Small and mid-sized pathology laboratories still dip racks of microscope slides by hand, which ties up staff and gives uneven stains.
We want to sell them a benchtop machine that carries racks through a set program of dips: an automatic slide stainer.

1. Volume is 150 a year. Works cost is at most 2,500 euro without racks and reagent vessels; tooling is at most 30,000 euro in all.
2. It has 22 treatment positions, two of them rinsing in running tap water, plus one to load and one to unload. A program may visit them in any order.
3. It takes our customers' vessels: body 112.5 x 40 mm, 93 mm deep below a rim 117 x 44.5 x 10 mm, 0.45 kg full.
4. It takes their 30-slide racks, up to 0.4 kg wet. Measured from the underside of the vessel's rim, a hanging rack reaches from 89.5 mm below to 18 mm above. It is lifted by two 5 mm pins, axis 15 mm above, free from 68 to 74 mm either side of its middle.
5. A move to the next position takes 8 s at most.
6. It stands under a wall shelf: 400 mm high at most, also while being opened, and 850 x 850 mm with fittings and moving covers. Two people carry it: 25 kg at most.
7. Water arrives at up to 6 bar through 1/4 inch quick couplings and leaves by gravity through a 25 mm hose. If the drain blocks, the water must shut off even if the program hangs.
8. Xylene, alcohols and dyes are used at 10 to 40 °C. There is no room extraction, so vapour must be drawn off and filtered. The filter is changed without tools.
9. The arm or carrier may press down on a hand or a misplaced rack with 15 N at most. A power cut must not drop a rack.
10. Staff set programs at the machine in wet gloves, or load them by USB.
11. Mains is 100 to 240 V by a C14 inlet, to IEC 61010-1.
12. Our shop and regular suppliers cover casting, machining, sheet metal, welding, plastics forming and moulding, printing, painting, rubber and electronics assembly.

---

**1. What has to move, and how far**

A rack weighs 3.9 N and must pass over parked racks, which stand 18 mm above the deck. Its foot hangs 89.5 mm below the deck, so it must rise at least 107.5 mm. I lift it 112.5 mm, which leaves 5 mm. The hooks first travel 5.5 mm to reach the pins, so the stroke is 118 mm.

**2. The vessels stand still and one arm moves**

- A turning carousel would swing 24 x 0.45 = 10.8 kg of open solvent and need rotating water joints.
- Two straight rows of 12 would take less bench, about 560 mm long, but need three driven axes with rails over the vessels.
- One arm on a central turret needs two motors. The ring is larger but fits in 850 mm.

**3. How small the ring can be**

With 24 stations at 15°, the vessel rims would touch at a slot-circle radius of about 225 mm. I use 233 mm, which leaves about 2 mm between rims. The deck is 2 mm stainless steel, 626 mm across, held by the housing's ledge and four pillars.

**4. An arm that may land on a hand**

- The carriage only rests on the lead nut's flange. If it is blocked, the nut runs on down two 2.5 mm guide rods and picks it up again on the way back.
- Carriage, arm and hooks weigh about 0.42 kg, so with a rack they press with 4.1 + 3.9 = 8 N.
- The overhung load gives about 920 N mm on bushes 22 mm apart, so 42 N at top and bottom. Plain bushes at 0.15 friction would drag with 2 x 42 x 0.15 = 12.6 N and hold the carriage up. I use ball bushes.
- The arm is 8 x 15 mm aluminium. At its root the rack gives 3.9 x 157 / 300 = 2 MPa.
- The screw has a 4 mm lead. A stroke in 2 s is 885 rpm; a 2 mm lead would need 1,770 rpm, where a small stepper has little torque left.
- Without power, 8 N turns the screw back with only 8 x 4 / 6.28 = 5 N mm before friction. Thread friction and the motor's detent should hold that.

**5. Reaching 24 stations without a slip ring**

A toothed belt on pulleys of 20 and 120 teeth turns a hollow spindle, and the turret's wires run through its 15 mm bore. A pin meeting a fixed tab limits the turn to 351°. The stations span 345°, and the hooks come down 4° beside a rack, so 349° is used. At stall the arm's tip pushes sideways with at most 0.26 x 6 / 0.277 = 5.6 N.

**6. Opening under a shelf**

A one-piece dome about 670 mm across, hinged at its edge, would stand far above 400 mm when open. I split it into two clear halves on a central post. The outer half turns 173.5° over the inner one, and the height stays the same. This frees half the ring at a time. The inner half also turns, but has no grips. It needs a flat one, so that staff can reach the rear vessels.

The outer half's two grips are hollow. At the seams they are open by about 34 mm, and the left one, which overhangs the housing's round edge, is open from below too. Fingers would reach the arm there, so a 2 mm wall bonded inside each grip closes it off. About 5 mm stay between this wall and the inner half, and 1 mm above the housing.

**7. Tap water in a box with mains**

- Each rinse vessel fills through its floor and overflows through a side slot into a basin under the deck. The basin's floor falls 1.5° to the drain.
- The valves close at rest. An optical level switch in the basin is wired to the controller, whose hardware must turn them off, whatever the program does.
- A steel wall separates the water side from the mains side, and the supply stands 22 mm above the floor. Weep holes let a valve leak out.

**8. Where the vapour goes**

The basin's rim is sealed to the housing. A fan draws air in at the hood's gaps, through 24 deck holes of 12 mm and the rinse vessels' overflow slots, the basin and a closed duct, then blows it out through charcoal. It passes neither the supply nor the boards. With every slot filled, deck holes of 5 mm would let air through only 471 mm², less than the duct's 707 mm²; at 12 mm they give 2,714 mm². The cartridge lifts out of a rear holder.

**9. Keys for wet gloves**

A touch screen reads badly through wet gloves. I use 20 keys embossed in a sealed film, with metal-dome switches and a small display. A USB-B socket is at the rear.

**10. Large shells on a small tooling budget**

An injection mould for a housing over 700 mm wide would use up the tooling money. Vacuum forming needs only single-sided tools, so housing, basin, turret cover and hood are formed skins with draft and round edges. The one mould is for the small rinse vessel: 93 mm deep and 40 mm wide, it would thin badly if formed.

The floor is 4 mm aluminium, about 5 kg. Steel of the same thickness would weigh about 14.7 kg and take the machine past 25 kg.

**Making**

- Vacuum formed, then routed: housing (ABS, painted against xylene), turret cover (ABS, painted), basin (HDPE), hood halves (PETG).
- Laser-cut, bent where needed: deck, ring, clips, hooks and splash wall in stainless steel; chassis, drive plate, turntable and top plate in aluminium; rear panels and filter holder in powder-coated steel. Bends need a radius of about one thickness and holes clear of them.
- Turned: hub, spindle, post, cap, drain socket. The hub's bearing seats are cut in one chucking.
- Milled: arm and carriage, with round inside corners.
- Sawn from 2 mm sheet and bent warm: the two grip walls (PETG).
- Printed in nylon powder: the fume duct, a bent tube with a flange that would otherwise need a complex tool.
- Bought: motors, screw and nut, bearings, bushes, rods, belt drive, valves, couplings, fan, filter, supply, inlet, switches and display.

**Assembly**

1. Feet, bumpers, hatch, splash wall and pillars go on the chassis.
2. Drive plate with hub, spindle, motor and belt; then turntable, lift, carriage and top plate; the nut guides last.
3. Supply, controller, rear panels and valves.
4. Basin over the turret; hoses, tried for leaks; fume duct, then the filter holder with its fan.
5. Housing with keypad and display, lowered over everything.
6. Deck, ring, rinse vessels and clips.
7. Turret cover, arm and hooks.
8. Grip walls into the outer hood half; post, hood halves and cap; drain elbow, filter and cord.

**Check against the brief**

1. Works cost and tooling: not costed. Formed skins, laser-cut sheet and a single mould serve both. Quotes must show 2,500 and 30,000 euro are kept before release.
2. Positions: met, 24, two of them rinsing, all within the turret's travel.
3. Vessels: met. Slots are 114 x 41.5 mm, and the rims rest on the deck.
4. Racks: met. The hooks stand 142 mm over their outer faces, within the pins' free length.
5. Move in 8 s: to be tested; I estimate 5 to 6 s.
6. Size: met, about 753 x 753 mm of 850 x 850 with the hood's swing and drain elbow, 358 mm of 400 high. Mass: met, 20 kg of 25.
7. Water and drain connections: met. Water at 6 bar: the valves are rated for 10 bar; couplings and seals are to be tested. Shut-off on a blocked drain: circuit to be worked out, then to be tested.
8. Resistance to the reagents at 10 to 40 °C: not met by the hood, otherwise to be tested. Vapour: not met until the duct lets more air through, then to be tested. Filter change without tools: met.
9. Downward force: met by calculation, 8 N. Holding a rack in a power cut: to be tested.
10. Gloves and USB: provided; use in wet gloves to be tested.
11. Mains range and inlet: met. IEC 61010-1: not met while the arm can move under an open hood, otherwise to be tested.
12. Processes: met, except for the arm's anodising, which must be bought in or become paint.

**Weak spots, and what must change**

- The hood has no interlock, so the arm can move while it is open. Upwards, the lift can push with up to 6.28 x 260 / 4 = 408 N before friction. Sensors for both halves must cut the motors' current, whatever the program does, unless the hood is shut. Opening it then pauses a program. The sensors' places, their leads and the cut-off circuit have to be worked out.
- The closed halves do not overlap and have no stop. A gap of up to 7.5 mm stays at each seam. Overlapping edges and a stop have to be added.
- The fume duct, 30 mm inside, has only 707 mm². The flow will be far below the fan's free 60 m³/h. The duct needs a wider bore, worked out from the fan's curve, and with it a larger port in the basin's wall that stays above the level switch. Xylene and alcohol vapour can ignite at 40 °C, and the fan's motor stands in it, so the flow must also keep it too thin to burn.
- Liquid xylene attacks PETG, so splashes on the hood must be wiped off at once. Both halves and the grip walls need a clear coat that withstands xylene, to be tested on samples; it adds to the works cost.
- The feed elbows clear the basin's floor by only about 1 mm. A formed floor can be off by more, so the floor and its drain must sit lower.
- Rinse water enters below the vessels' water line, and only a non-return insert keeps dyes out of the drinking water. The feed needs an air gap or a break tank.
- The drain leaves 44 mm above the bench, so its hose must fall from there. If drain and level switch both fail, water leaves through the fume duct and the fan. The controller's shut-off circuit must therefore close the valves on a dead switch or broken lead too.

The model that follows has no motor cut-off, wider duct or coat yet, nor any other change named above. The cut-off, the duct and the rinse water's feed hold up its release because people could be hurt, and the hood's coat because your customers use xylene.

design.py (build123d, millimetres) builds the pieces and their assembly, and ends with product, the parts list, where each made piece names the folder of its shop programs. Its other words: bodies: what moves as one, the first standing still; joins: how the copies of a body hold; joints: a tree, each at 0 in the pose drawn; after: joints that move first; holds_by: the pair that keeps a setting, or hand, or load; loose: taken away before the rest moves; stops: copies that meet at the end of a range; couples: gears, screws, belts and cables; followers: pushed along until they touch; springs: their two ends; order: each copy with the way it comes from, and how far; show: about six seconds of the product at work; comes_out: pulls right out; in_place: wound, tied or threaded where it sits; carries: the load of its use; yearly: how many are made in a year; spec: the ratings, loads, sizes and flows of such a product; turn: leaves its place by turning; harnesses: wires and cables with their ends, holds and runs, cut to length. Part 1 of 3:

FILE: design.py
"""Rotary slide stainer: a turret turns and lifts one arm over a ring of 24 stations, under a two-part hood."""
import math
from functools import cache

from build123d import *

ON, UNDER = (Align.CENTER, Align.CENTER, Align.MIN), (Align.CENTER, Align.CENTER, Align.MAX)
CUT, FLIP = Mode.SUBTRACT, Rot(180, 0, 0)
CLEAR = {2.5: 2.7, 3: 3.4, 4: 4.5, 5: 5.5, 6: 6.6}  # clearance holes
SINK = {3: 6.9, 4: 9.2, 5: 11.4}  # countersinks for ISO 10642
CLINCH = {3: 4.2, 4: 5.4}  # holes for self-clinching nuts


def tan(degrees):
    return math.tan(math.radians(degrees))


def cos(degrees):
    return math.cos(math.radians(degrees))


def polar(r, degrees, *z):
    return (r * math.cos(math.radians(degrees)), r * math.sin(math.radians(degrees)), *z)


def grid(dx, dy, x=0, y=0):
    return [(x + i * dx / 2, y + j * dy / 2) for i in (-1, 1) for j in (-1, 1)]


# Housing
WALL, DRAFT, EDGE_R = 4, 3, 7
LEFT, RIGHT, FRONT, BACK = -350, 389, -368, 320  # the walls, carried down to the bench
CORNERS = {(LEFT, FRONT): 344, (RIGHT, FRONT): 33, (RIGHT, BACK): 48, (LEFT, BACK): 48}
SKIRT_Z, TOP_Z, TRACK_Z, LEDGE_Z = 15, 155, 152.5, 148
DRUM_R, DRUM_FOOT_R, DRUM_LEAN, BULGE_R, FOOT_BLEND = 339.5, 358, -15.5, 345, 4
LEDGE_R, TRACK_R, MOUTH_R = 314, 326.5, 302
SLOPE, SLOPE_Y, SLOPE_R = 25, -110, 150
SLOPE_PLANE = Plane((0, SLOPE_Y, TOP_Z)).rotated((SLOPE, 0, 0))
REAR = Pos(0, BACK, 0) * Rot(0, 0, 180) * Rot(90 - DRAFT, 0, 0)  # on the rear wall: x across, y up, z out

# Keypad and display
KEYPAD_W, KEYPAD_H, KEYPAD_R, RECESS = 91, 136, 3, 4
KEYPAD = SLOPE_PLANE.location * Pos(320.5, -187.5, -RECESS)
KEY, KEY_RISE, KEY_PITCH, FILM, SPACER_T, PCB = 12, 0.5, 15.5, 0.3, 2, 1.6
SWITCH_H, KEY_TRAVEL = 2.5, 0.25
KEYS = [(x, -3 - row * KEY_PITCH) for row in range(4) for x in (-33, -18, -3, 18, 33)]
WINDOW, WINDOW_Y = (62, 33), 30.5
LCD_HOLES, LCD_GAP = grid(70, 48, 0, WINDOW_Y), 6
KEYPAD_PORT, KEYPAD_PORT_Y, KEY_PLUG_Y = (80, 78), 21, -11

# Deck and stations
STATIONS, DECK_R, DECK_T, DECK_BORE = 24, 313, 2, 160
PITCH, DECK_Z = 360 / STATIONS, LEDGE_Z + DECK_T
SLOT, SLOT_R, VENT_R, VENT_D, RING_R = (114, 41.5), 233, 125, 12, 106
PILLARS = [polar(91, 45 + 90 * k) for k in range(4)]
RINSE = (90 - PITCH / 2, 90 + PITCH / 2)
CLIP_W, END_CLIP_W, CLIP_TOE, CLIP_TAIL, CLIP_T, CLIP_R, CLIP_RISE = 13, 19, 10.5, 4.5, 1.5, 236, 3
CLIPS = [Rot(0, 0, 90 + k * PITCH) * Pos(CLIP_R, 0, DECK_Z) for k in (-1, 0, 1)]
VESSEL, VESSEL_WALL, COLLAR, COLLAR_H = (112.5, 40), 2, (117, 44.5), 10
VESSEL_DEPTH, FEED_X, FEED_BOSS, G18, G18_PITCH = 93, -30, 4, 9.73, 0.907  # feed in the floor, G1/8
OVERFLOW, OVERFLOW_Z, VEE_Z = (80, 9), -8, 4
RACK, RACK_FOOT, RACK_BAR, RACK_PIN_Z, HOOK_SPAN = (100, 29, 52), -89.5, 5, 15, 142  # heights from the deck; the bar lies in the vees, the hooks take two raised pins

# Chassis and basin
FOOT_H, CHASSIS_T, CHASSIS_BEND, CHASSIS_GAP, FLANGE_ROOT = 20, 4, 5, 2, 295
FLOOR_Z = FOOT_H + CHASSIS_T
FEET = [(335, -310), (335, 255), (-305, 110), (-215, -225), (-40, 0), (-75, 305)]
BASIN_WALL, BASIN_R, BASIN_CORE_R, BASIN_RIM_R, SLEEVE_HOLE = 3, 303, 114, 316, 9.5  # the trough reaches in under the deck's vents
RIM_SEAL, RIM_GAP = (310, 4, 3), 2  # inside radius, width, free thickness
RIM_Z = LEDGE_Z - WALL - RIM_GAP
DRAIN_Z, DRAIN_Y, DRAIN_L, DRAIN_D, DRAIN_SPIGOT, DRAIN_BORE = 44, 302.5, 35, 38, (25, 13), 19
FALL, SUMP_Y, SUMP_Z = 1.5, DRAIN_Y - DRAIN_SPIGOT[1], DRAIN_Z - DRAIN_BORE / 2 + 0.5  # the floor falls to the drain's mouth and ends above its lowest line
BUMPERS = {h: [(side * x, SUMP_Y - (FLOOR_Z + h + BASIN_WALL - SUMP_Z) / tan(FALL)) for side in (-1, 1)] for h, x in ((10, 130), (20, 160))}
G34, G34_PITCH, G34_DEPTH = 26.44, 1.814, 24  # G3/4
HOSE_PORTS, LEVEL_PORT, PORT_D, HOSE_D, HOSE_BEND = ((75, 101), (90, 101)), (60, 85), 10, 6, 21  # angle and height in the basin's wall
FUME_PORT, FUME_PORT_D, DUCT_D, DUCT_WALL, DUCT_FLANGE, DUCT_CONE, DUCT_BEND = (42.5, 112), 40, 33, 1.5, 3, 16, 22
SPLASH_AT, SPLASH_R, SPLASH_TOP, SPLASH_T, SPLASH_SCREWS = Rot(0, 0, 97) * Pos(0, 0, FLOOR_Z), (301.5, 337.5), 131, 1.5, [(310, 10), (329, 10)]
WEEPS, WEEP_D = [(x, 281) for x in (150, 180, 210, 240)], 8  # a leak at the valves runs out here and round the chassis's open edge
BLOCK, NOSE_R = (20, 20, 16), CORNERS[LEFT, FRONT]
BLOCKS = [wall * Pos(-WALL - FLOOR_Z * tan(DRAFT) - glue - BLOCK[0] / 2, 0, FLOOR_Z) for wall, glue in (
    (Pos(RIGHT, -280), 0.05), (Pos(LEFT, 115) * Rot(0, 0, 180), 0.05), (Pos(LEFT + NOSE_R, FRONT + NOSE_R) * Rot(0, 0, -120) * Pos(NOSE_R, 0), 0.15))]
SUPPLY_RISE, WIRE_WAY = 22, -25
SUPPLY, SUPPLY_HOLES = Pos(*polar(352, 141, FLOOR_Z)) * Rot(0, 0, 51), grid(84, 46)
BOARD, BOARD_RISE = (72, 130), 8
BOARD_AT, BOARD_HOLES = Pos(340, -140, FLOOR_Z), grid(BOARD[0] - 8, BOARD[1] - 8)
EARTH, TIE_D = (-185, 275), 5.5
TIES = {"hub": (40, WIRE_WAY), "core": (120, WIRE_WAY), "floor": (218, WIRE_WAY), "mouth": (316, WIRE_WAY), "lead0": (312, 135), "lead1": (312, 149), "sump": (328, 54),
        **{f"left{k}": (322, 170 + 23 * k) for k in range(7)}, **{f"right{k}": (325 + 10 * k, 3 + 15 * k) for k in range(3)}}

# Rear panels, in the rear wall's coordinates
PANEL_T, PANEL_X, PANEL, PANEL_Y = 2, 192, (132, 116), 83
NOTCH, NOTCH_TOP = 98, 127
WALL_SCREWS, FOOT_SCREWS = [(157, 135), (229, 135), (133, 52), (250, 33)], [(152, 35), (230, 35)]
INLET, INLET_CUT, INLET_SCREWS = (PANEL_X, 65), (76, 28), (-43, 43)
USB, USB_SCREW = (232, 103), -17
PANEL_STUD = (170, 103)  # earth
PLATE, PLATE_T, PLATE_YS, PLATE_SCREWS = (94, 39), 1.5, (101, 61.5), grid(82, 27)
PORT_X, VALVE_STUDS, VALVE_WINDOW = -22.5, [(15, 7.5), (-2.5, -6.5)], (72, 72)
HOLDER_X, HOLDER_Y, HOLDER, HOLDER_T, HOLDER_LIP = -297, 33, (70, 105, 30), 1.5, 7
HOLDER_SCREWS, FAN_Y, FAN_T, FAN_FLANGE, FAN_W, FAN_BORE, FAN_SCREWS = [(-20, 14), (20, 14)], 64, 38, 4, 60, 57, grid(50, 50)
FILTER, FILTER_FACE = (65, 112, 25), (41, 86)
FILTER_FOAM, FAN_FOAM, SQUEEZED, SEAL_T = 3, 1.5, 2 / 3, 1.5  # gaskets as cut
FLANGE_OUT, HOLDER_OUT = -WALL - PANEL_T, -1.5
FLANGES = [(PANEL_X, 92, 42, FLANGE_OUT), (-PANEL_X, 92, 42, FLANGE_OUT), (HOLDER_X, 60, 54, HOLDER_OUT)]  # middle, width, top, face

# Inside the inlet's switch, from the rocker's pivot: at each pole a sprung plunger snaps over the ridge of a contact blade
ROCKER_PIVOT, THROW, POLES, ROCKER_STEM = Pos(-27, 0, 1), 18, (-3, 3), (11, 4.4, 13)
STEM_LEAN = Rot(THROW / 2, 0, 0)
PLUNGER_D, PLUNGER_L, PLUNGER_BORE, PLUNGER_LIFT = 2.4, 7.5, 2.5, 1
COIL_WIRE, COIL_FREE, COIL_FITTED = 0.3, 11, 8
BLADE, BLADE_T, BLADE_SLOPE = (4, 8), 0.5, 20
BLADE_DROP = BLADE[1] / 2 * tan(BLADE_SLOPE)
RIDGE_Z = -((COIL_FITTED + PLUNGER_L - PLUNGER_D / 2) * cos(THROW / 2 + BLADE_SLOPE) + (PLUNGER_D + BLADE_T) / 2) / cos(BLADE_SLOPE)

# Turning drive
PLATE6, LOW_PILLAR, HIGH_PILLAR, DRIVE_R = 6, 50, 64, 102
DRIVE_Z = FLOOR_Z + LOW_PILLAR
HUB_L, HUB_D, HUB_BORE, HUB_SPIGOT, HUB_FLANGE, HUB_SCREWS = 44, 50, 38, 13, (74, 6), [polar(31, 45 + 90 * k) for k in range(4)]
HUB_Z = DRIVE_Z + PLATE6 - HUB_SPIGOT
JOURNAL, BEARING_D, BEARING_W, CIRCLIP, PRESS, SLIP, LEAD_IN = 20, 42, 12, 1.2, 0.02, 0.02, 0.6  # bearing 6004, pressed in the hub and bonded on the spindle; circlip DIN 471
SPINDLE_Z, SPINDLE_BORE, SPINDLE_FLAT, SPINDLE_HEAD, SPIGOT = 45, 15, 9, 33, 18
SPINDLE_SCREWS, GROOVE_W, NECK, HEAD_L = [polar(13.5, 45 + 90 * k) for k in range(4)], 1.3, 23, 8
FLAG_T, FLAG_W, FLAG_R = 2, 18, 57
STOP_R, STOP_D, STOP_W, STOP_ANGLE = 73, 5, 6, -92  # a pin in the turntable meets a tab on the turret ring
FLAG_Z = HUB_Z - CIRCLIP - FLAG_T
TEETH, BELT_PITCH, CENTRES = (20, 120), 2, 72.9  # GT2 belt, 300 long
BELT_Z, MOTOR_L, NEMA17 = FLAG_Z - 5, 34, grid(31, 31)
HATCH_AT, HATCH, HATCH_T, HATCH_SCREWS = Pos(CENTRES, 5, FOOT_H), (52, 56), 1.5, [(-20, 35), (20, -35)]  # under the screws that tighten the belt
TURN_SENSOR, DRIVE_PORT = Rot(0, 0, STOP_ANGLE + 12) * Pos(FLAG_R + 1, 0, DRIVE_Z) * Rot(0, 180, 0), (76, -46)

# Turret, x along the arm
ARM_ANGLE, STROKE, LEAD, STARTS = 40.5, 118, 4, 2
TURRET = Rot(0, 0, ARM_ANGLE)
TABLE_Z, TABLE_R, TOP_PLATE_R = 154, 78.5, 68
LIFT_Z = TABLE_Z + PLATE6
GROOVE_Z, SHOULDER_Z, HEAD_Z, SPINDLE_L = [z - SPINDLE_Z for z in (HUB_Z, HUB_Z + HUB_L, TABLE_Z, LIFT_Z - 1)]  # along the spindle
SCREW_X, RODS, ROD_D, ROD_L = 38, [(38, -27), (38, 27), (-30, 0)], 8, 159
TABLE_PORT, TABLE_TIE = (0, -58), -26
CARRIAGE_X, CARRIAGE_W, CARRIAGE_CHAMFER, BUSH_D, NUT_SEAT = (26, 64), 78, 13, 15, 8
CARRIAGE_H, NUT_BORE, NUT_ROOM, NUT_LEAD_IN = ROD_L - STROKE, 10.5, 22.5, 0.5
NUT_GUIDES, GUIDE_D, GUIDE_L, GUIDE_SEAT = [(SCREW_X, -8), (SCREW_X, 8)], 2.5, 168, 2.6  # bonded in the top plate with epoxy
BUSH_L, BUSH_GLUE, SENSOR_Y = 17, 0.1, 14  # the bushes' glue sets while they sit on the rods
LIFT_SENSOR = Pos(CARRIAGE_X[0] - 12.5, SENSOR_Y, LIFT_Z + ROD_L) * FLIP
TARGET = Pos(CARRIAGE_X[0], SENSOR_Y, CARRIAGE_H - 7) * Rot(0, -90, 0)  # a steel screw head for that sensor
ARM_T, ARM_H, ARM_Z, ARM_END, ARM_ROOT = 8, 15, 22, 277, 12  # heights from the turntable
ARM_SCREWS, HOOK_SCREWS = (7.5, 36.5), (SLOT_R - 36, SLOT_R + 36)
HOOK_X, HOOK_T, HOOK_H, HOOK_DROP, HOOK_OUT, HOOK_SEAT = (SLOT_R - HOOK_SPAN / 2, SLOT_R + HOOK_SPAN / 2), 1.5, 15, 29, 13, 4
COVER_WALL, COVER_Z, COVER_R, COVER_TOP_R, COVER_SLOT, COVER_SLOT_Z = 3, 153.5, 82, 74.5, (163, 10), 241.5
COVER_TOP = LIFT_Z + ROD_L + PLATE6 + COVER_WALL
COVER_PIN = (0, -28)  # keeps the cover's slot in line with the arm

# Hood
HOOD_WALL, EAR_R, POST_D, POST_FLANGE, POST_H, WASHER_T = 4, 33, 20, (68, 3), 15.5, 1.5
OUTER = dict(foot=(335, TOP_Z), shoulder=(332, 311), top=(294, 352), dish=160, angle=29.5)
INNER = dict(foot=(324.5, TRACK_Z), shoulder=(320.5, 307), top=(283, 346), dish=163, angle=23)
DISH, BLISTER_R, BLISTER_W, BLISTER_TOP = (15, 10.5), 362, 42, 236
GRIP_WALL_Z, GRIP_WALL_ARC, GRIP_WALL_T = (156, 250), 10.5, 2  # laps the hood's wall beside and above a grip's hollow
CAP_D, CAP_H, CAP_EDGE, CAP_BORE, CAP_SEAT = 71, 12, 5, 16, 4
CAP_Z = COVER_TOP + POST_H

# Pins of the boards' connectors
KEY_NETS = [f"COL{k}" for k in range(1, 6)] + [f"ROW{k}" for k in range(1, 5)]
DISPLAY_NETS, USB_NETS = "+5V GND CS SCK MOSI RST".split(), "VBUS D- D+ GND".split()
MOTION_NETS = [net for k in (1, 2) for net in f"M{k}A- M{k}A+ M{k}B+ M{k}B- +24V HOME{k} GND".split()]
WATER_NETS = "+24V OUT1 +24V OUT2 +24V OUT3 +5V LEVEL GND".split()


def holes(points, d):
    """Round holes in the sketch that is being drawn."""
    with Locations(*points):
        Circle(d / 2, mode=CUT)


def strip(points, t, r):
    """The section of sheet t thick along a middle line, bent to the inside radius r."""
    with BuildSketch() as s:
        with BuildLine():
            FilletPolyline(*points, radius=r + t / 2)
        trace(line_width=t)
    return s.sketch


def turned(*points):
    """A solid of revolution about z from its half section (r, z)."""
    with BuildPart() as p:
        with BuildSketch(Plane.XZ):
            Polygon(*points, align=None)
        revolve(axis=Axis.Z)
    return p.part


def rounded(*corners):
    """An outline from corners (x, y) or (x, y, radius)."""
    with BuildSketch() as s:
        Polygon(*[c[:2] for c in corners], align=None)
        for x, y, r in (c for c in corners if len(c) > 2):
            fillet(s.vertices().sort_by_distance((x, y, 0))[0], r)
    return s.sketch


def plan(inset):
    with BuildSketch() as s:
        Circle(BULGE_R - inset)
        split(bisect_by=Plane.XZ.offset(40 - BACK), keep=Keep.BOTTOM)
        add(rounded(*[(x - math.copysign(inset, x), y - math.copysign(inset, y), r - inset) for (x, y), r in CORNERS.items()]))
        fillet(s.vertices().sort_by_distance((0, BACK, 0))[:2], 10 + inset)
    return s.sketch


# Vacuum-formed pieces: each is its outer body less the same body one wall further in
@cache
def housing_body(inset):
    top = TOP_Z - inset
    with BuildPart() as walls:
        extrude(plan(inset), top, taper=DRAFT)
    with BuildPart() as wedge:
        add(walls)
        split(bisect_by=SLOPE_PLANE.offset(-inset), keep=Keep.BOTTOM)
        fillet(wedge.edges().filter_by(Axis.X).group_by(Axis.Z)[-1].sort_by(Axis.Y)[0], SLOPE_R - inset)
        blend = wedge.edges().filter_by(Axis.X).filter_by_position(Axis.Y, 2 * SLOPE_Y, 0)
        fillet([e for e in wedge.edges() if e.bounding_box().min.Z > 1 and e not in blend], EDGE_R - inset)
    with BuildPart() as p:
        with BuildSketch(Plane((DRUM_LEAN, DRUM_LEAN, 0))):
            Circle(DRUM_FOOT_R - inset)
        with BuildSketch(Plane.XY.offset(TOP_Z)):
            Circle(DRUM_R - inset)
        loft()
        split(bisect_by=Plane.XY.offset(top), keep=Keep.BOTTOM)
        fillet(p.edges().sort_by(Axis.Z)[-1], EDGE_R - inset)
        add(walls, mode=Mode.INTERSECT)
        split(bisect_by=Plane.XZ.offset(SLOPE_Y))
        add(wedge)
        ledge, track, shift = LEDGE_Z - inset, TRACK_Z - inset, inset * tan(22.5)
        with BuildSketch(Plane.XZ):  # steps for the deck and the inner hood
            add(rounded((0, ledge), (LEDGE_R + shift, ledge, 2 + inset), (LEDGE_R + shift + track - ledge, track, 4.5 - inset), (TRACK_R + shift, track, 2 + inset), (TRACK_R + shift + 5, track + 5), (0, track + 5)))
        revolve(axis=Axis.Z, mode=CUT)
        fillet(p.edges(Select.NEW), 4.5 - inset)
        with BuildSketch(Plane(KEYPAD).offset(-inset)):
            RectangleRounded(KEYPAD_W + 2 + inset, KEYPAD_H + 2 + inset, KEYPAD_R + 1 + inset / 2)
        extrude(amount=RECESS + 1, taper=-37, mode=CUT)
        fillet(p.edges(Select.NEW), 4.5 - inset)
        fillet(p.faces().sort_by_distance(KEYPAD.position)[0].edges(), 1 + inset)
        if not inset:  # the drum's foot is blended on the keypad's side only
            fillet(p.edges().sort_by_distance(polar(DRUM_FOOT_R, -45, TOP_Z / 2))[0], FOOT_BLEND)
    return p.part


REAR_NOTCHES = [(PANEL_X, NOTCH, NOTCH_TOP), (-PANEL_X, NOTCH, NOTCH_TOP), (HOLDER_X, HOLDER[0] + 2, HOLDER_Y + HOLDER[1] + 2)]
WALL_HOLES = [(side * x, y) for side in (1, -1) for x, y in WALL_SCREWS]


def make_housing():
    with BuildPart() as p:
        add(housing_body(0))
        add(housing_body(WALL), mode=CUT)
        split(bisect_by=Plane.XY.offset(SKIRT_Z))
        Hole(MOUTH_R)
        with BuildSketch(Plane.ZX.offset(BACK)):
            for x, width, top in REAR_NOTCHES:
                with Locations((0, -x)):
                    RectangleRounded(2 * top, width, 3)
        extrude(amount=-4 * WALL, mode=CUT)
        with Locations(*[REAR * Pos(*point) for point in WALL_HOLES]):
            Hole(CLEAR[4] / 2, WALL + 1)
        with BuildSketch(Plane(KEYPAD)):
            with Locations((0, KEYPAD_PORT_Y)):
                RectangleRounded(*KEYPAD_PORT, 3)
        extrude(amount=WALL + 2, dir=(0, 0, 1), both=True, mode=CUT)
        with Locations(Pos(0, BACK, DRAIN_Z) * Rot(-90, 0, 0)):
            Cylinder(DRAIN_D / 2 + 1, 30, align=ON, mode=CUT)
    return p.part


@cache
def basin_room(grow):
    """All that lies above the basin's wet face, grown by so much."""
    rim, lean = RIM_Z, RIM_Z * tan(DRAFT)
    with BuildPart() as p:
        with BuildSketch(Plane.XZ):
            add(rounded((-20, LEDGE_Z), (BASIN_CORE_R, LEDGE_Z, 8), (BASIN_CORE_R + lean, 0), (BASIN_R - lean, 0), (BASIN_R, rim, 7), (BASIN_R + 50, rim), (BASIN_R + 55, rim + 20), (-20, rim + 20)))
            if grow:
                offset(amount=grow, kind=Kind.INTERSECTION)
            split(bisect_by=Plane.YZ)
        revolve(axis=Axis.Z)
        split(bisect_by=Plane((0, SUMP_Y, SUMP_Z)).rotated((-FALL, 0, 0)).offset(-grow))
        fillet(p.faces().sort_by(Axis.Z)[0].edges(), 8 + grow)
    return p.part


BASIN_PORTS = [(*port, PORT_D) for port in HOSE_PORTS] + [(*LEVEL_PORT, PORT_D + 0.5), (*FUME_PORT, FUME_PORT_D)]


def make_basin():
    with BuildPart() as p:
        add(basin_room(BASIN_WALL))
        add(basin_room(0), mode=CUT)
        Cylinder(BASIN_RIM_R, LEDGE_Z + 1, align=ON, mode=Mode.INTERSECT)
        Hole(DECK_BORE / 2)
        with Locations(*PILLARS):
            Hole(SLEEVE_HOLE / 2)
        with Locations(Pos(0, SUMP_Y, DRAIN_Z) * Rot(-90, 0, 0)):
            Cylinder(DRAIN_SPIGOT[0] / 2 + 0.05, 30, align=ON, mode=CUT)
        for angle, z, d in BASIN_PORTS:
            with Locations(Rot(0, 0, angle) * Pos(BASIN_R, 0, z) * Rot(0, 90, 0)):
                Cylinder(d / 2, 30, mode=CUT)
    return p.part


def cover_body(inset):
    with BuildPart() as p:
        with BuildSketch(Plane.XZ):
            add(rounded((0, COVER_Z - 15), (COVER_R + 4 - inset, COVER_Z - 15), (COVER_R + 2 - inset, COVER_Z + 1), (COVER_R - inset, COVER_Z + 7), (COVER_TOP_R - inset, COVER_TOP - inset, 6 - inset), (0, COVER_TOP - inset)))
        revolve(axis=Axis.Z)
    return p.part


def make_turret_cover():
    with BuildPart() as p:
        add(cover_body(0))
        add(cover_body(COVER_WALL), mode=CUT)
        split(bisect_by=Plane.XY.offset(COVER_Z))
        with Locations((0, 0, COVER_TOP)):
            Hole(CLEAR[6] / 2)
        with Locations((*COVER_PIN, COVER_TOP)):
            Hole(STOP_D / 2 + 0.05)
        with BuildSketch(Plane.YZ.offset(60)):
            with Locations((0, COVER_SLOT_Z)):
                SlotOverall(*COVER_SLOT, rotation=90)
        extrude(amount=30, mode=CUT)
    return p.part


def hood_body(half, inset):
    (foot, z0), (shoulder, z1), (top, z2), dish, below = half["foot"], half["shoulder"], half["top"], half["dish"], 15
    rim = [(foot + (foot - shoulder) * below / (z1 - z0), z0 - below), (shoulder, z1, 10), (top, z2, 10), (dish, z2, 8), (dish - DISH[0], z2 - DISH[1], 4)]
    with BuildPart() as p:
        with BuildSketch(Plane.XZ):
            add(rounded((-20, 0), (rim[0][0], 0), *rim, (-20, z2 - DISH[1])))
            if inset:
                offset(amount=-inset, kind=Kind.INTERSECTION)
            split(bisect_by=Plane.YZ)
        revolve(axis=Axis.Z)
        if half is OUTER:
            with BuildPart() as blisters:
                with BuildSketch(Plane.XY.offset(z0 - below)):
                    Rectangle(2 * (BLISTER_R + 1 - inset), 2 * (BLISTER_W + 3 - inset))
                extrude(amount=BLISTER_TOP - inset - z0 + below, taper=2)
                fillet(blisters.edges().filter_by_position(Axis.Z, z0, BLISTER_TOP + 1), 9 - inset)
            fillet([e for e in p.edges(Select.NEW) if e.center().Z > z0], 3 + inset)
        split(bisect_by=Plane.XY.offset(z0 - below))
    return p.part


def make_hood(half):
    with BuildPart() as p:
        add(hood_body(half, 0))
        add(hood_body(half, HOOD_WALL), mode=CUT)
        with BuildSketch(Plane.XY.offset(half["foot"][1])) as kept:
            Rectangle(3 * BLISTER_R, BLISTER_R, align=(Align.CENTER, Align.MIN))
            Circle(EAR_R)
            fillet(kept.vertices().sort_by_distance((0, 0, 0))[:2], 3)
            Circle(POST_D / 2 + 0.25, mode=CUT)
        extrude(amount=300, mode=Mode.INTERSECT)
    return p.part


def make_outer_hood():
    return make_hood(OUTER)


def make_inner_hood():
    return make_hood(INNER)


def overlay_body(inset):
    with BuildPart() as p:
        with Locations((0, 0, FILM - inset)):
            Box(KEYPAD_W + 40, KEYPAD_H + 40, 5, align=UNDER)
        with BuildSketch(Plane.XY.offset(FILM - inset)):
            with Locations(*KEYS):
                RectangleRounded(KEY + 1 - inset, KEY + 1 - inset, 2 - inset / 2)
        extrude(amount=KEY_RISE, taper=40)
    return p.part


def make_overlay():
    with BuildPart() as p:
        add(overlay_body(0))
        add(overlay_body(FILM), mode=CUT)
        with BuildSketch():
            RectangleRounded(KEYPAD_W, KEYPAD_H, KEYPAD_R)
            with Locations((0, WINDOW_Y)):
                RectangleRounded(*WINDOW, 1, mode=CUT)
        extrude(amount=2, mode=Mode.INTERSECT)
    return p.part


# Moulded
def vessel_body(inset):
    with BuildPart() as p:
        with BuildSketch(Plane.XY.offset(inset)):
            RectangleRounded(VESSEL[0] - 2 * inset, VESSEL[1] - 2 * inset, 5 - inset)
        extrude(amount=-VESSEL_DEPTH, taper=1)
        fillet(p.edges().group_by(Axis.Z)[0], 3 - inset)
        with BuildSketch(Plane.XY.offset(COLLAR_H)):
            RectangleRounded(COLLAR[0] - 2 * inset, COLLAR[1] - 2 * inset, 3 - inset)
        extrude(amount=inset - COLLAR_H, taper=1)
    return p.part


def vessel_notches():
    """The low sides of the collar, and the vees that take a rack's bar."""
    with BuildPart() as p:
        with BuildSketch(Plane.XZ):
            Polygon((-35, CLIP_RISE), (33, CLIP_RISE), (37, COLLAR_H), (-39, COLLAR_H), align=None)
        extrude(amount=COLLAR[1], both=True)
        with BuildSketch(Plane.YZ):
            Polygon((-1.5, VEE_Z), (1.5, VEE_Z), (8, COLLAR_H), (-8, COLLAR_H), align=None)
        extrude(amount=COLLAR[0], both=True)
    return p.part


def make_vessel():
    with BuildPart() as p:
        add(vessel_body(0))
        with Locations((FEED_X, 0, -VESSEL_DEPTH)):
            Cone(7.9, 8, FEED_BOSS, align=UNDER)
        add([vessel_body(VESSEL_WALL), vessel_notches()], mode=CUT)
        with Locations((FEED_X, 0)):
            Hole(G18 / 2)
        with BuildSketch(Plane.ZX):
            with Locations((OVERFLOW_Z, 0)):
                SlotOverall(*OVERFLOW, rotation=90)
        extrude(amount=VESSEL[1], mode=CUT)
    return p.part


# Printed
def make_fume_duct():  # from the basin to the fan; if drain and level switch both fail, water leaves the housing this way
    throat = DUCT_FLANGE + DUCT_CONE
    port = DUCT_AT.inverse() * in_basin_wall(*FUME_PORT)
    with BuildPart() as p:
        add(fan_flange(DUCT_FLANGE))
        add(turned((FAN_BORE / 2, DUCT_FLANGE), (FAN_BORE / 2 + 1.4, DUCT_FLANGE), (FAN_BORE / 2 + 1.4, DUCT_FLANGE + 1), (DUCT_D / 2, throat), (DUCT_D / 2 - DUCT_WALL, throat), (DUCT_D / 2 - DUCT_WALL, throat - 1)))
        add(tube([(0, 0, throat), (0, 0, throat + 18), at(port, 0, 0, -22), at(port, 0, 0, 6)], DUCT_D, DUCT_WALL, DUCT_BEND))
    return p.part


# Laser-cut and bent
def make_deck():
    with BuildPart() as p:
        with BuildSketch():
            Circle(DECK_R)
            holes([(0, 0)], DECK_BORE)
            with PolarLocations(SLOT_R, STATIONS, PITCH / 2):
                RectangleRounded(*SLOT, 1.5, mode=CUT)
            with PolarLocations(VENT_R, STATIONS):
                Circle(VENT_D / 2, mode=CUT)
            holes(PILLARS, CLEAR[4])
            holes([tuple(c.position)[:2] for c in CLIPS], CLINCH[4])
        extrude(amount=DECK_T)
    return p.part


def make_turret_ring():
    with BuildPart() as p:
        with BuildSketch():
            Circle(RING_R)
            holes([(0, 0)], DECK_BORE)
            tip, neck, y = STOP_R - STOP_D / 2, STOP_R + STOP_D / 2, STOP_W / 2  # the turret's stop, flared at its root
            add(Rot(0, 0, STOP_ANGLE) * rounded((tip, -y, 1), (neck, -y, 2), (neck + STOP_W, -y - STOP_W), (neck + STOP_W, y + STOP_W), (neck, y, 2), (tip, y, 1)))
            holes(PILLARS, CLEAR[4])
        extrude(amount=DECK_T)
    return p.part


def clip(width, tail):
    with BuildPart() as p:
        with BuildSketch():
            with Locations((0, (CLIP_TOE - tail) / 2)):
                RectangleRounded(width, CLIP_TOE + tail, 1)
            holes([(0, 0)], CLEAR[4])
        extrude(amount=CLIP_T)
    return p.part


def make_vessel_clip():
    return clip(CLIP_W, CLIP_TOE)


def make_end_clip():  # one-sided, so that the next station's vessel lifts out
    return clip(END_CLIP_W, CLIP_TAIL)


def on(place, points):
    """Points of a placed piece, seen from above."""
    return [tuple((place * Pos(*point)).position)[:2] for point in points]


def tie_place(name):
    r, angle = TIES[name]
    return Rot(0, 0, angle) * Pos(r, 0, 0) * Rot(0, 0, 0 if angle == WIRE_WAY else 90)


CHASSIS_TAPS = [EARTH, *FEET, *on(HATCH_AT, HATCH_SCREWS), *on(SPLASH_AT, SPLASH_SCREWS)]
FLANGE_TAPS = [REAR * Pos(side * x, y, FLANGE_OUT) for side in (1, -1) for x, y in FOOT_SCREWS]
FLANGE_HOLES = [REAR * Pos(HOLDER_X + x, HOLDER_Y + y, HOLDER_OUT) for x, y in HOLDER_SCREWS]


def make_chassis():
    middle = FOOT_H + CHASSIS_T / 2
    with BuildPart() as p:
        with BuildSketch(Plane.XY.offset(FOOT_H)):
            add(plan(WALL + CHASSIS_GAP + FLOOR_Z * tan(DRAFT)))
            for x, width, *_ in FLANGES:
                with Locations((-x, FLANGE_ROOT)):
                    Rectangle(width + 2 * CHASSIS_T, 40, align=(Align.CENTER, Align.MIN), mode=CUT)
            with Locations(*on(HATCH_AT, [(0, 0)])):
                RectangleRounded(*HATCH, 8, mode=CUT)
            holes(CHASSIS_TAPS, 4)
            holes(WEEPS, WEEP_D)
            holes(PILLARS + [tuple(b.position)[:2] for b in BLOCKS], CLEAR[4])
            holes(on(SUPPLY, SUPPLY_HOLES), CLEAR[3])
            holes(on(BOARD_AT, BOARD_HOLES), 3)
            for name in TIES:
                holes(on(tie_place(name), [(0, -5), (0, 5)]), TIE_D)
        extrude(amount=CHASSIS_T)
        for x, width, height, face in FLANGES:
            tip = (REAR * Pos(0, height, face - CHASSIS_T / 2)).position
            with BuildSketch(Plane.YZ.offset(-x)):
                add(strip([(FLANGE_ROOT, middle), (tip.Y + (tip.Z - middle) * tan(DRAFT), middle), (tip.Y, tip.Z)], CHASSIS_T, CHASSIS_BEND))
            extrude(amount=width / 2, both=True)
        for places, d in ((FLANGE_TAPS, 4), (FLANGE_HOLES, CLEAR[3])):
            with Locations(*places):
                Hole(d / 2, CHASSIS_T + 1)
    return p.part


def make_hatch():
    with BuildPart() as p:
        with BuildSketch():
            RectangleRounded(HATCH[0] + 6, HATCH[1] + 28, 5)
            holes(HATCH_SCREWS, CLEAR[4])
        extrude(amount=HATCH_T)
    return p.part


def make_splash_wall():  # between the water side and the mains side
    (r0, r1), t, height = SPLASH_R, SPLASH_T, SPLASH_TOP - FLOOR_Z
    knee = 6 * t
    lean = (height - knee) * tan(DRAFT)
    with BuildPart() as p:
        with BuildSketch(Plane.YZ.offset((r0 + r1) / 2)):
            add(strip([(16, t / 2), (0, t / 2), (0, height)], t, t))
        extrude(amount=(r1 - r0) / 2, both=True)
        with BuildSketch(Plane.XZ):
            add(rounded((r0, 0), (r1, 0), (r1, knee), (r1 - lean, height, 2), (r0 + lean, height, 2), (r0, knee)))
        extrude(amount=20, both=True, mode=Mode.INTERSECT)
        with Locations(*SPLASH_SCREWS):
            Hole(CLEAR[4] / 2)
    return p.part


def panel_sketch(side):
    with BuildSketch() as s:
        with Locations((side * PANEL_X, PANEL_Y)):
            RectangleRounded(*PANEL, 3)
        holes([(side * x, y) for x, y in WALL_SCREWS], CLINCH[4])
        holes([(side * x, y) for x, y in FOOT_SCREWS], CLEAR[4])
    return s.sketch


def make_power_panel():
    with BuildPart() as p:
        with BuildSketch():
            add(panel_sketch(1))
            with Locations(INLET):
                RectangleRounded(*INLET_CUT, 1, mode=CUT)
                holes([(x, 0) for x in INLET_SCREWS], CLINCH[3])
            holes([PANEL_STUD], 4)
            with Locations(USB):
                RectangleRounded(12, 13, 1, mode=CUT)
                holes([(0, USB_SCREW)], CLEAR[3])
        extrude(amount=PANEL_T)
    return p.part


def make_water_panel():
    with BuildPart() as p:
        with BuildSketch():
            add(panel_sketch(-1))
            with Locations((-PANEL_X, sum(PLATE_YS) / 2)):
                RectangleRounded(*VALVE_WINDOW, 2, mode=CUT)
            with Locations(*[(-PANEL_X, y) for y in PLATE_YS]):
                holes(PLATE_SCREWS, CLINCH[3])
        extrude(amount=PANEL_T)
    return p.part


def make_valve_plate():
    with BuildPart() as p:
        with BuildSketch():
            RectangleRounded(*PLATE, 1)
            holes(PLATE_SCREWS, CLEAR[3])
            with Locations((PORT_X, 0)):
                SlotOverall(23, 19, mode=CUT)
            with Locations(*VALVE_STUDS):
                SlotOverall(12, CLEAR[3], mode=CUT)
        extrude(amount=PLATE_T)
    return p.part


def make_filter_holder():
    (width, height, depth), t = HOLDER, HOLDER_T
    x, z, lip = (width - t) / 2, depth - t / 2, width / 2 - HOLDER_LIP
    with BuildPart() as p:
        with BuildSketch(Plane.XZ.offset(-height)):
            add(strip([(-lip, z), (-x, z), (-x, t / 2), (x, t / 2), (x, z), (lip, z)], t, t))
        extrude(amount=height - 3 * t)
        with BuildSketch(Plane.YZ):
            add(strip([(3 * t, t / 2), (t / 2, t / 2), (t / 2, z), (HOLDER_LIP, z)], t, t))
        extrude(amount=lip - 2, both=True)
        with BuildSketch():
            with Locations((0, FAN_Y)):
                for r in (27, 19):  # a finger guard of two rings of slots
                    Circle(r)
                    Circle(r - 6, mode=CUT)
                Rectangle(FAN_BORE, 3, mode=CUT)
                Rectangle(3, FAN_BORE, mode=CUT)
                with Locations(*FAN_SCREWS):
                    Circle(1.5)
            with Locations(*HOLDER_SCREWS):
                Circle(1.5)
        extrude(amount=t, mode=CUT)
        with Locations(Pos(0, height - 25, depth / 2) * Rot(0, 90, 0)):
            Cylinder(2, 2 * width, mode=CUT)
    return p.part


def make_filter_gasket():  # presses the cartridge against the holder's lips
    with BuildPart() as p:
        with BuildSketch():
            RectangleRounded(FILTER[0] - 2, FILTER_FACE[1] + 9, 2)
            RectangleRounded(FAN_BORE - 2.5, FILTER_FACE[1] + 0.5, 2, mode=CUT)
        extrude(amount=FILTER_FOAM)
    return p.part


def fan_flange(t):
    with BuildPart() as p:
        with BuildSketch():
            RectangleRounded(FAN_W, FAN_W, 4)
            holes([(0, 0)], FAN_BORE)
            holes(FAN_SCREWS, 3.5)
        extrude(amount=t)
    return p.part


def make_fan_gasket():
    return fan_flange(FAN_FOAM)


def make_drive_plate():
    with BuildPart() as p:
        with BuildSketch():
            Circle(DRIVE_R)
            holes([(0, 0)], HUB_D + 0.4)
            holes(HUB_SCREWS, 4)
            holes(PILLARS, CLEAR[4])
            holes([DRIVE_PORT], 16)
            holes(on(TURN_SENSOR, [(-4, 0)]), 3)
            with Locations((CENTRES, 0)):  # slots to tighten the belt
                SlotOverall(26, 23, mode=CUT)
                with Locations(*NEMA17):
                    SlotOverall(8, 4.5, mode=CUT)
        extrude(amount=PLATE6)
    return p.part


def countersunk(points, d, z):
    """Holes for flush screws ISO 10642, from the face at z."""
    with Locations(*[(*point, z) for point in points]):
        CounterSinkHole(CLEAR[d] / 2, SINK[d] / 2, counter_sink_angle=90)


def make_turntable():
    with BuildPart() as p:
        with BuildSketch():
            Circle(TABLE_R)
            holes([(0, 0)], SPIGOT)
            holes([(SCREW_X, 0)], 22.3)
            holes([TABLE_PORT], 16)
            holes([(-5, TABLE_TIE), (5, TABLE_TIE)], TIE_D)
            holes(RODS, CLEAR[4])
            holes([(STOP_R, 0)], STOP_D)
            with Locations(Rot(0, 0, STOP_ANGLE - ARM_ANGLE) * Pos(TABLE_R, 0)):  # lets the stop's tab pass when the ring goes on
                RectangleRounded(20, 2 * STOP_W + 3, 2, mode=CUT)
        extrude(amount=PLATE6)
        countersunk(SPINDLE_SCREWS + [(SCREW_X + x, y) for x, y in NEMA17], 3, PLATE6)
    return p.part


def make_top_plate():
    with BuildPart() as p:
        with BuildSketch():
            Circle(TOP_PLATE_R)
            holes([(0, 0)], 6)
            holes([COVER_PIN], STOP_D)
            holes(NUT_GUIDES, GUIDE_SEAT)
            holes(on(LIFT_SENSOR, [(-4, 0)]), 3)
        extrude(amount=PLATE6)
        countersunk(RODS, 4, PLATE6)
    return p.part


def make_flag():  # covers the home sensor all the way to the stop
    with BuildPart() as p:
        with BuildSketch():
            Circle(18)
            RectangleRounded(FLAG_R, FLAG_W, 4, align=(Align.MIN, Align.CENTER))
            with BuildSketch(mode=CUT):
                Circle(JOURNAL / 2 + 0.1)
                split(bisect_by=Plane.YZ.offset(SPINDLE_FLAT + 0.1), keep=Keep.BOTTOM)
        extrude(amount=FLAG_T)
    return p.part


def make_hook_bracket():
    (x0, x1), t = HOOK_X, HOOK_T
    with BuildPart() as p:
        with BuildSketch():
            add(strip([(x0 + t / 2, -HOOK_OUT), (x0 + t / 2, -t / 2), (x1 - t / 2, -t / 2), (x1 - t / 2, -HOOK_OUT)], t, t))
        extrude(amount=HOOK_H / 2, both=True)
        with BuildSketch(Plane.YZ.offset(x0), Plane.YZ.offset(x1 - t)):  # each seat lies under the arm's middle and takes a rack's 5 mm pin
            y, z = ARM_T / 2, -HOOK_DROP
            add(rounded((-HOOK_OUT, 0), (-HOOK_OUT, z, 2), (y + 7, z, 2), (y + 7, z + 8), (y + 5, z + 8), (y + 2, z + HOOK_SEAT, 2), (y - 2, z + HOOK_SEAT, 2), (-6, z + 10, 2), (-6, 0)))
        extrude(amount=t)
        with Locations(*[Pos(x, 0, 0) * Rot(90, 0, 0) for x in HOOK_SCREWS]):
            Cylinder(CLEAR[4] / 2, 4 * t, mode=CUT)
    return p.part


def make_key_spacer():  # clear polyester: it is the display's window too
    with BuildPart() as p:
        with BuildSketch():
            RectangleRounded(KEYPAD_W, KEYPAD_H, KEYPAD_R)
            with Locations(*KEYS):  # the whole of each embossed key is free to flex
                RectangleRounded(KEY + 1, KEY + 1.5, 1, mode=CUT)
            holes(LCD_HOLES, 5.5)
        extrude(amount=SPACER_T)
    return p.part


def make_hood_washer():
    return turned((POST_D / 2 + 0.25, 0), (EAR_R, 0), (EAR_R, WASHER_T), (POST_D / 2 + 0.25, WASHER_T))


# Sawn
def make_wall_block():  # bonded in the housing and screwed to the chassis
    x, width, height = BLOCK[0] / 2, BLOCK[1], BLOCK[2]
    with BuildPart() as p:
        with BuildSketch(Plane.XZ):
            Polygon((-x, 0), (x, 0), (x - height * tan(DRAFT), height), (-x, height), align=None)
        extrude(amount=width / 2, both=True)
        Hole(2)
    return p.part


def make_grip_wall():  # bonded in the outer hood, keeps fingers in a hollow grip away from the arm
    (foot, z0), (shoulder, z1), (bottom, top), t = OUTER["foot"], OUTER["shoulder"], GRIP_WALL_Z, GRIP_WALL_T
    low, high = [foot - (foot - shoulder) * (z - z0) / (z1 - z0) - HOOD_WALL - 0.05 for z in (bottom, top)]
    with BuildPart() as p:
        add(turned((low - t, bottom), (low, bottom), (high, top), (high - t, top)))
        with BuildSketch():
            Polygon((0, 0), (400, 0), polar(400, GRIP_WALL_ARC), align=None)
        extrude(amount=300, mode=Mode.INTERSECT)
    return p.part


def make_nut_guide():  # keeps the lead nut from turning, also when it runs on down from a blocked carriage
    return make_rod(GUIDE_D, GUIDE_L)


# Boards
def make_key_board():
    with BuildPart() as p:
        with BuildSketch():
            RectangleRounded(KEYPAD_W, KEYPAD_H, KEYPAD_R)
            with Locations((0, WINDOW_Y)):
                RectangleRounded(WINDOW[0] + 2, WINDOW[1] + 2, 1, mode=CUT)
            holes(LCD_HOLES, CLEAR[2.5])
        extrude(amount=PCB)
    return p.part


def make_controller():
    with BuildPart() as p:
        with BuildSketch():
            RectangleRounded(*BOARD, 2)
            holes(BOARD_HOLES, 3.2)
        extrude(amount=PCB)
    return p.part


# Milled
def make_arm():
    x0, x1, low, high = CARRIAGE_X[1], CARRIAGE_X[1] + ARM_ROOT, ARM_Z - ARM_H / 2, ARM_Z + ARM_H / 2
    with BuildPart() as p:
        with BuildSketch(Plane.XZ):
            add(rounded((x0, 3), (x1, 3), (x1, low, 3.5), (ARM_END, low, 3), (ARM_END, high, 3), (x1, high, 3.5), (x1, CARRIAGE_H), (x0, CARRIAGE_H)))
            holes([(x, ARM_Z) for x in HOOK_SCREWS], 4)
        extrude(amount=ARM_T / 2, both=True)
        with Locations(*[Pos(x1, 0, z) * Rot(0, 90, 0) for z in ARM_SCREWS]):
            Hole(CLEAR[4] / 2, ARM_ROOT)
    return p.part


def make_carriage():  # rests on the nut's flange, so that it comes down with its own weight only; the nut's two guides pass through it
    (x0, x1), y, c = CARRIAGE_X, CARRIAGE_W / 2, CARRIAGE_CHAMFER
    with BuildPart() as p:
        with BuildSketch():
            add(rounded((x0, -y, 3), (x1 - c, -y, 3), (x1, c - y, 3), (x1, y - c, 3), (x1 - c, y, 3), (x0, y, 3)))
            holes(RODS[:2], BUSH_D + BUSH_GLUE)
            holes([(SCREW_X, 0)], NUT_BORE)
            holes(NUT_GUIDES, CLEAR[3])
        extrude(amount=CARRIAGE_H)
        with Locations((SCREW_X, 0, 0)):
            Cylinder(NUT_ROOM / 2, NUT_SEAT, align=ON, mode=CUT)
        chamfer(p.edges().filter_by(GeomType.CIRCLE).sort_by_distance((SCREW_X, 0, NUT_SEAT))[0], NUT_LEAD_IN)
        with Locations(*[Pos(x1, 0, z) * Rot(0, 90, 0) for z in ARM_SCREWS]):
            Hole(2, 10)
        with Locations(TARGET):
            CounterSinkHole(2.5, SINK[5] / 2, 12, 90)
    return p.part


# Turned
def make_hub():
    r, seat, (flange, t), z = HUB_D / 2, (BEARING_D - PRESS) / 2, HUB_FLANGE, HUB_SPIGOT
    with BuildPart() as p:
        add(turned((seat, 0), (r, 0), (r, z), (flange / 2, z), (flange / 2, z + t), (r, z + t), (r, HUB_L), (seat, HUB_L), (seat, HUB_L - BEARING_W), (HUB_BORE / 2, HUB_L - BEARING_W), (HUB_BORE / 2, BEARING_W), (seat, BEARING_W)))
        mouths = p.edges().filter_by(GeomType.CIRCLE).filter_by(lambda edge: abs(edge.radius - seat) < 0.01).sort_by(Axis.Z)
        chamfer([mouths[0], mouths[-1]], LEAD_IN)
        with Locations(*HUB_SCREWS):
            Hole(CLEAR[4] / 2)
    return p.part


def make_spindle():  # hollow for the turret's wires
    seat, r, groove, bore, head, spigot = (JOURNAL - SLIP) / 2, JOURNAL / 2 - 0.02, JOURNAL / 2 - 0.5, SPINDLE_BORE / 2, SPINDLE_HEAD / 2, SPIGOT / 2 - 0.05
    with BuildPart() as p:
        add(turned((bore, 0.5), (bore + 0.5, 0), (r - 0.5, 0), (r, 0.5), (r, GROOVE_Z - GROOVE_W), (groove, GROOVE_Z - GROOVE_W), (groove, GROOVE_Z), (seat, GROOVE_Z), (seat, SHOULDER_Z), (NECK / 2, SHOULDER_Z),
                   (NECK / 2, HEAD_Z - HEAD_L), (head, HEAD_Z - HEAD_L), (head, HEAD_Z), (spigot, HEAD_Z), (spigot, SPINDLE_L), (bore + 0.5, SPINDLE_L), (bore, SPINDLE_L - 0.5)))
        with Locations((SPINDLE_FLAT, 0, 0)):
            Box(5, JOURNAL, GROOVE_Z - CIRCLIP, align=(Align.MIN, Align.CENTER, Align.MIN), mode=CUT)
        with Locations(*[(*point, HEAD_Z) for point in SPINDLE_SCREWS]):
            Hole(1.5, HEAD_L)
    return p.part


def make_pivot_post():
    (flange, t), r, bore = POST_FLANGE, POST_D / 2, CLEAR[6] / 2
    return turned((bore, 0), (flange / 2, 0), (flange / 2, t - 1.5), (flange / 2 - 1.5, t), (r, t), (r, POST_H), (bore, POST_H))


def make_cap():
    with BuildPart() as p:
        Cylinder(CAP_D / 2, CAP_H, align=ON)
        fillet(p.edges().sort_by(Axis.Z)[-1], CAP_EDGE)
        chamfer(p.edges().sort_by(Axis.Z)[0], 1)
        with Locations((0, 0, CAP_H)):
            CounterBoreHole(CLEAR[6] / 2, CAP_BORE / 2, CAP_H - CAP_SEAT)
    return p.part


def make_drain_socket():
    r, bore, (spigot, length), floor = DRAIN_D / 2, DRAIN_BORE / 2, DRAIN_SPIGOT, DRAIN_L - G34_DEPTH
    return turned((bore, -length), (spigot / 2, -length), (spigot / 2, 0), (r, 0), (r, DRAIN_L), (G34 / 2, DRAIN_L), (G34 / 2, floor), (bore, floor))


# Bought
@cache
def make_screw(kind, d, length):
    across, high = {"pan": {2.5: (5, 2.1), 3: (5.6, 2.4), 4: (8, 3.1)}.get(d), "socket": (1.5 * d + 1, d), "button": (1.9 * d, 0.55 * d), "flush": (2.24 * d, 0), "set": (d, 0)}[kind]
    with BuildPart() as p:
        Cylinder(d / 2, length, align=UNDER)
        if high:
            Cylinder(across / 2, high, align=ON)
            fillet(p.edges().sort_by(Axis.Z)[-1], 0.3 if kind == "socket" else 0.6 * high)
        if kind == "flush":
            Cone(d / 2, across / 2, (across - d) / 2, align=UNDER)
        with BuildSketch(Plane.XY.offset(high)):
            if kind == "pan":
                Rectangle(d, d / 4)
                Rectangle(d / 4, d)
            else:
                RegularPolygon(0.2 * min(across, 2 * d) + 0.2, 6)
        extrude(amount=-0.4 * d, mode=CUT)
    return p.part


@cache
def make_hexagon(flats, length, d, stud=0):
    """A nut or standoff; with a stud below, the thread above is blind."""
    with BuildPart() as p:
        with BuildSketch():
            RegularPolygon(flats / 2, 6, major_radius=False)
        extrude(amount=length)
        with Locations((0, 0, length)):
            Hole(d / 2, min(length - 1, 12) if stud else length)
        if stud:
            Cylinder(d / 2, stud, align=UNDER)
    return p.part


@cache
def make_ring(bore, outside, length):
    return turned((bore / 2, 0), (outside / 2, 0), (outside / 2, length), (bore / 2, length))


def make_rod(d, length):
    with BuildPart() as p:
        Cylinder(d / 2, length, align=ON)
    return p.part


@cache
def make_clinch_nut(d):
    r, height = {3: (3.15, 1.5), 4: (3.95, 2)}[d]
    return turned((d / 2, -0.9), (CLINCH[d] / 2, -0.9), (CLINCH[d] / 2, 0), (r, 0), (r, height), (d / 2, height))


def make_spring_pin():  # ISO 8752, as driven in
    with BuildPart() as p:
        add(make_ring(STOP_D - 2, STOP_D, 10))
        Box(STOP_D, 0.6, 10, align=(Align.MIN, Align.CENTER, Align.MIN), mode=CUT)
    return p.part


def make_grommet():  # its skin is pierced smaller than the hose
    groove, pierced, t = PORT_D / 2 + 0.2, HOSE_D / 2 - 0.4, BASIN_WALL
    return turned((pierced, 2), (7, 2), (7, 0), (groove, 0), (groove, -t), (groove + 0.4, -t - 0.3), (groove - 0.8, -t - 3), (3.5, -t - 3), (3.5, 1), (pierced, 1))


def make_duct_grommet():
    bore, groove, t = DUCT_D / 2 - 0.5, FUME_PORT_D / 2 + 0.2, BASIN_WALL
    return turned((bore, 2.5), (groove + 3, 2.5), (groove + 3, 0.3), (groove, 0.3), (groove, 0.3 - t), (groove + 1, 0.3 - t), (groove - 1, -t - 2.5), (bore, -t - 2.5))


def make_bumper(d, height):
    return turned((0, 0), (d / 2, 0), (0.42 * d, -height), (0, -height))


def make_level_switch():  # shuts the valves if the drain backs up
    return turned((0, -11), (PORT_D / 2, -11), (PORT_D / 2, 1.2), (7.5, 1.2), (7.5, 3), (3.5, 3), (3.5, 4), (0, 7.5))


def make_circlip():  # DIN 471
    with BuildPart() as p:
        with BuildSketch():
            with Locations((0, 0.5)):
                Circle(11.6)
            with Locations((0, -10.5)):
                RectangleRounded(11.6, 5, 1.5)
            holes([(-3.8, -11), (3.8, -11)], 2)
            holes([(0, 0)], JOURNAL - 1)
            Rectangle(3.6, JOURNAL, align=(Align.CENTER, Align.MAX), mode=CUT)
        extrude(amount=CIRCLIP)
    return p.part

def make_guide_rod():
    return turned((0, 10), (2, 10), (2, 0), (ROD_D / 2, 0), (ROD_D / 2, ROD_L), (2, ROD_L), (2, ROD_L - 10), (0, ROD_L - 10))


def make_foot():
    return turned((2.1, 0), (12.5, 0), (10.5, -FOOT_H), (5.5, -FOOT_H), (5.5, -8), (2.1, -8))


def make_stepper(shaft):  # NEMA 17
    with BuildPart() as p:
        Box(42.3, 42.3, MOTOR_L, align=UNDER)
        chamfer(p.edges().filter_by(Axis.Z), 4.5)
        Cylinder(11, 2, align=ON)
        with Locations((0, -22, 5 - MOTOR_L)):
            Box(16, 8, 7)
        with Locations(*NEMA17):
            Hole(1.5, 4.5)
        Cylinder(shaft / 2 + 0.03, 20, mode=CUT)
    return p.part


def make_motor_shaft():
    with BuildPart() as p:
        with Locations((0, 0, -10)):
            Cylinder(2.5, 34, align=ON)
        with Locations((3, 0, 24)):
            Box(2, 5, 15, align=UNDER, mode=CUT)
    return p.part


def make_lead_nut():
    with BuildPart() as p:
        add(turned((4, -3.5), (11, -3.5), (11, 0), (5.1, 0), (5.1, 11.5), (4, 11.5)))
        with Locations(*[(0, y) for _, y in NUT_GUIDES]):
            Hole(1.75)
    return p.part


def pitch_r(teeth):
    return teeth * BELT_PITCH / math.tau


def make_pulley(teeth, bore, hub, screw):
    r = pitch_r(teeth) - 0.25
    with BuildPart() as p:
        add(turned((bore / 2, -13), (hub / 2, -13), (hub / 2, -5), (r + 2, -5), (r + 2, -3.7), (r, -3.7), (r, 3.7), (r + 2, 3.7), (r + 2, 5), (bore / 2, 5)))
        with Locations(Pos(0, 0, -9) * Rot(0, 90, 0)):
            Cylinder(screw / 2, hub, align=ON, mode=CUT)
    return p.part


def make_belt():
    small, large = map(pitch_r, TEETH)
    angle = math.degrees(math.acos((large - small) / CENTRES))
    with BuildPart() as p:
        with BuildSketch():
            for more, mode in ((0.6, Mode.ADD), (-0.25, CUT)):
                a, b = Vector(polar(large + more, angle)), Vector(CENTRES, 0) + polar(small + more, angle)
                with BuildLine():
                    ThreePointArc(a, (-large - more, 0), (a.X, -a.Y))
                    ThreePointArc(b, (CENTRES + small + more, 0), (b.X, -b.Y))
                    mirror(Line(a, b), Plane.XZ)
                make_face(mode=mode)
        extrude(amount=3, both=True)
    return p.part


def make_sensor():
    with BuildPart() as p:
        Box(23, 8, 7, align=ON)
        with Locations((-4, 0)):
            Hole(1.6)
    return p.part


def make_supply():
    with BuildPart() as p:
        Box(103, 62, 37, align=ON)
        with Locations((0, 0, 37)), GridLocations(8, 0, 8, 1):
            Box(3, 44, 2, mode=CUT)
        with Locations((-46, 0, 37), (46, 0, 37)):
            Box(11, 62, 14, align=UNDER, mode=CUT)
        with Locations((-46, 0, 23), (46, 0, 23)):
            Box(8, 12, 9, align=ON)
        with Locations(*SUPPLY_HOLES):
            Cylinder(1.5, 4, align=ON, mode=CUT)
    return p.part


def make_inlet():  # IEC 60320 C14, with switch and fuse drawer
    with BuildPart() as p:
        with BuildSketch() as s:
            Rectangle(97, 32)
            chamfer(s.vertices(), 9)
        extrude(amount=3)
        Box(INLET_CUT[0] - 1, INLET_CUT[1] - 1, 28, align=UNDER)
        with Locations((21, 0, 3)):
            Box(32, 14, 1, align=ON)
        with Locations((-7, 0, 3)):
            Box(17, 24.5, 17, align=UNDER, mode=CUT)
        with Locations(ROCKER_PIVOT * Pos(0, 0, 2)):
            Box(13, 20.5, 7, align=UNDER, mode=CUT)
        with Locations(ROCKER_PIVOT):  # the contact chamber; its walls stop the rocker's stem
            wall = (STEM_LEAN * Pos(0, ROCKER_STEM[1] / 2, -ROCKER_STEM[2])).position.Y
            Box(13, 2 * wall, BLADE_DROP + BLADE_T / 2 * cos(BLADE_SLOPE) - RIDGE_Z, align=UNDER, mode=CUT)
        countersunk([(x, 0) for x in INLET_SCREWS], 3, 3)
        with Locations(*[(x, 0, -28) for x in INLET_TABS.values()]):
            Box(4.8, 0.8, 8, align=UNDER)
    return p.part


INLET_TABS = {"PE": 10, "N": 20, "L": 30}
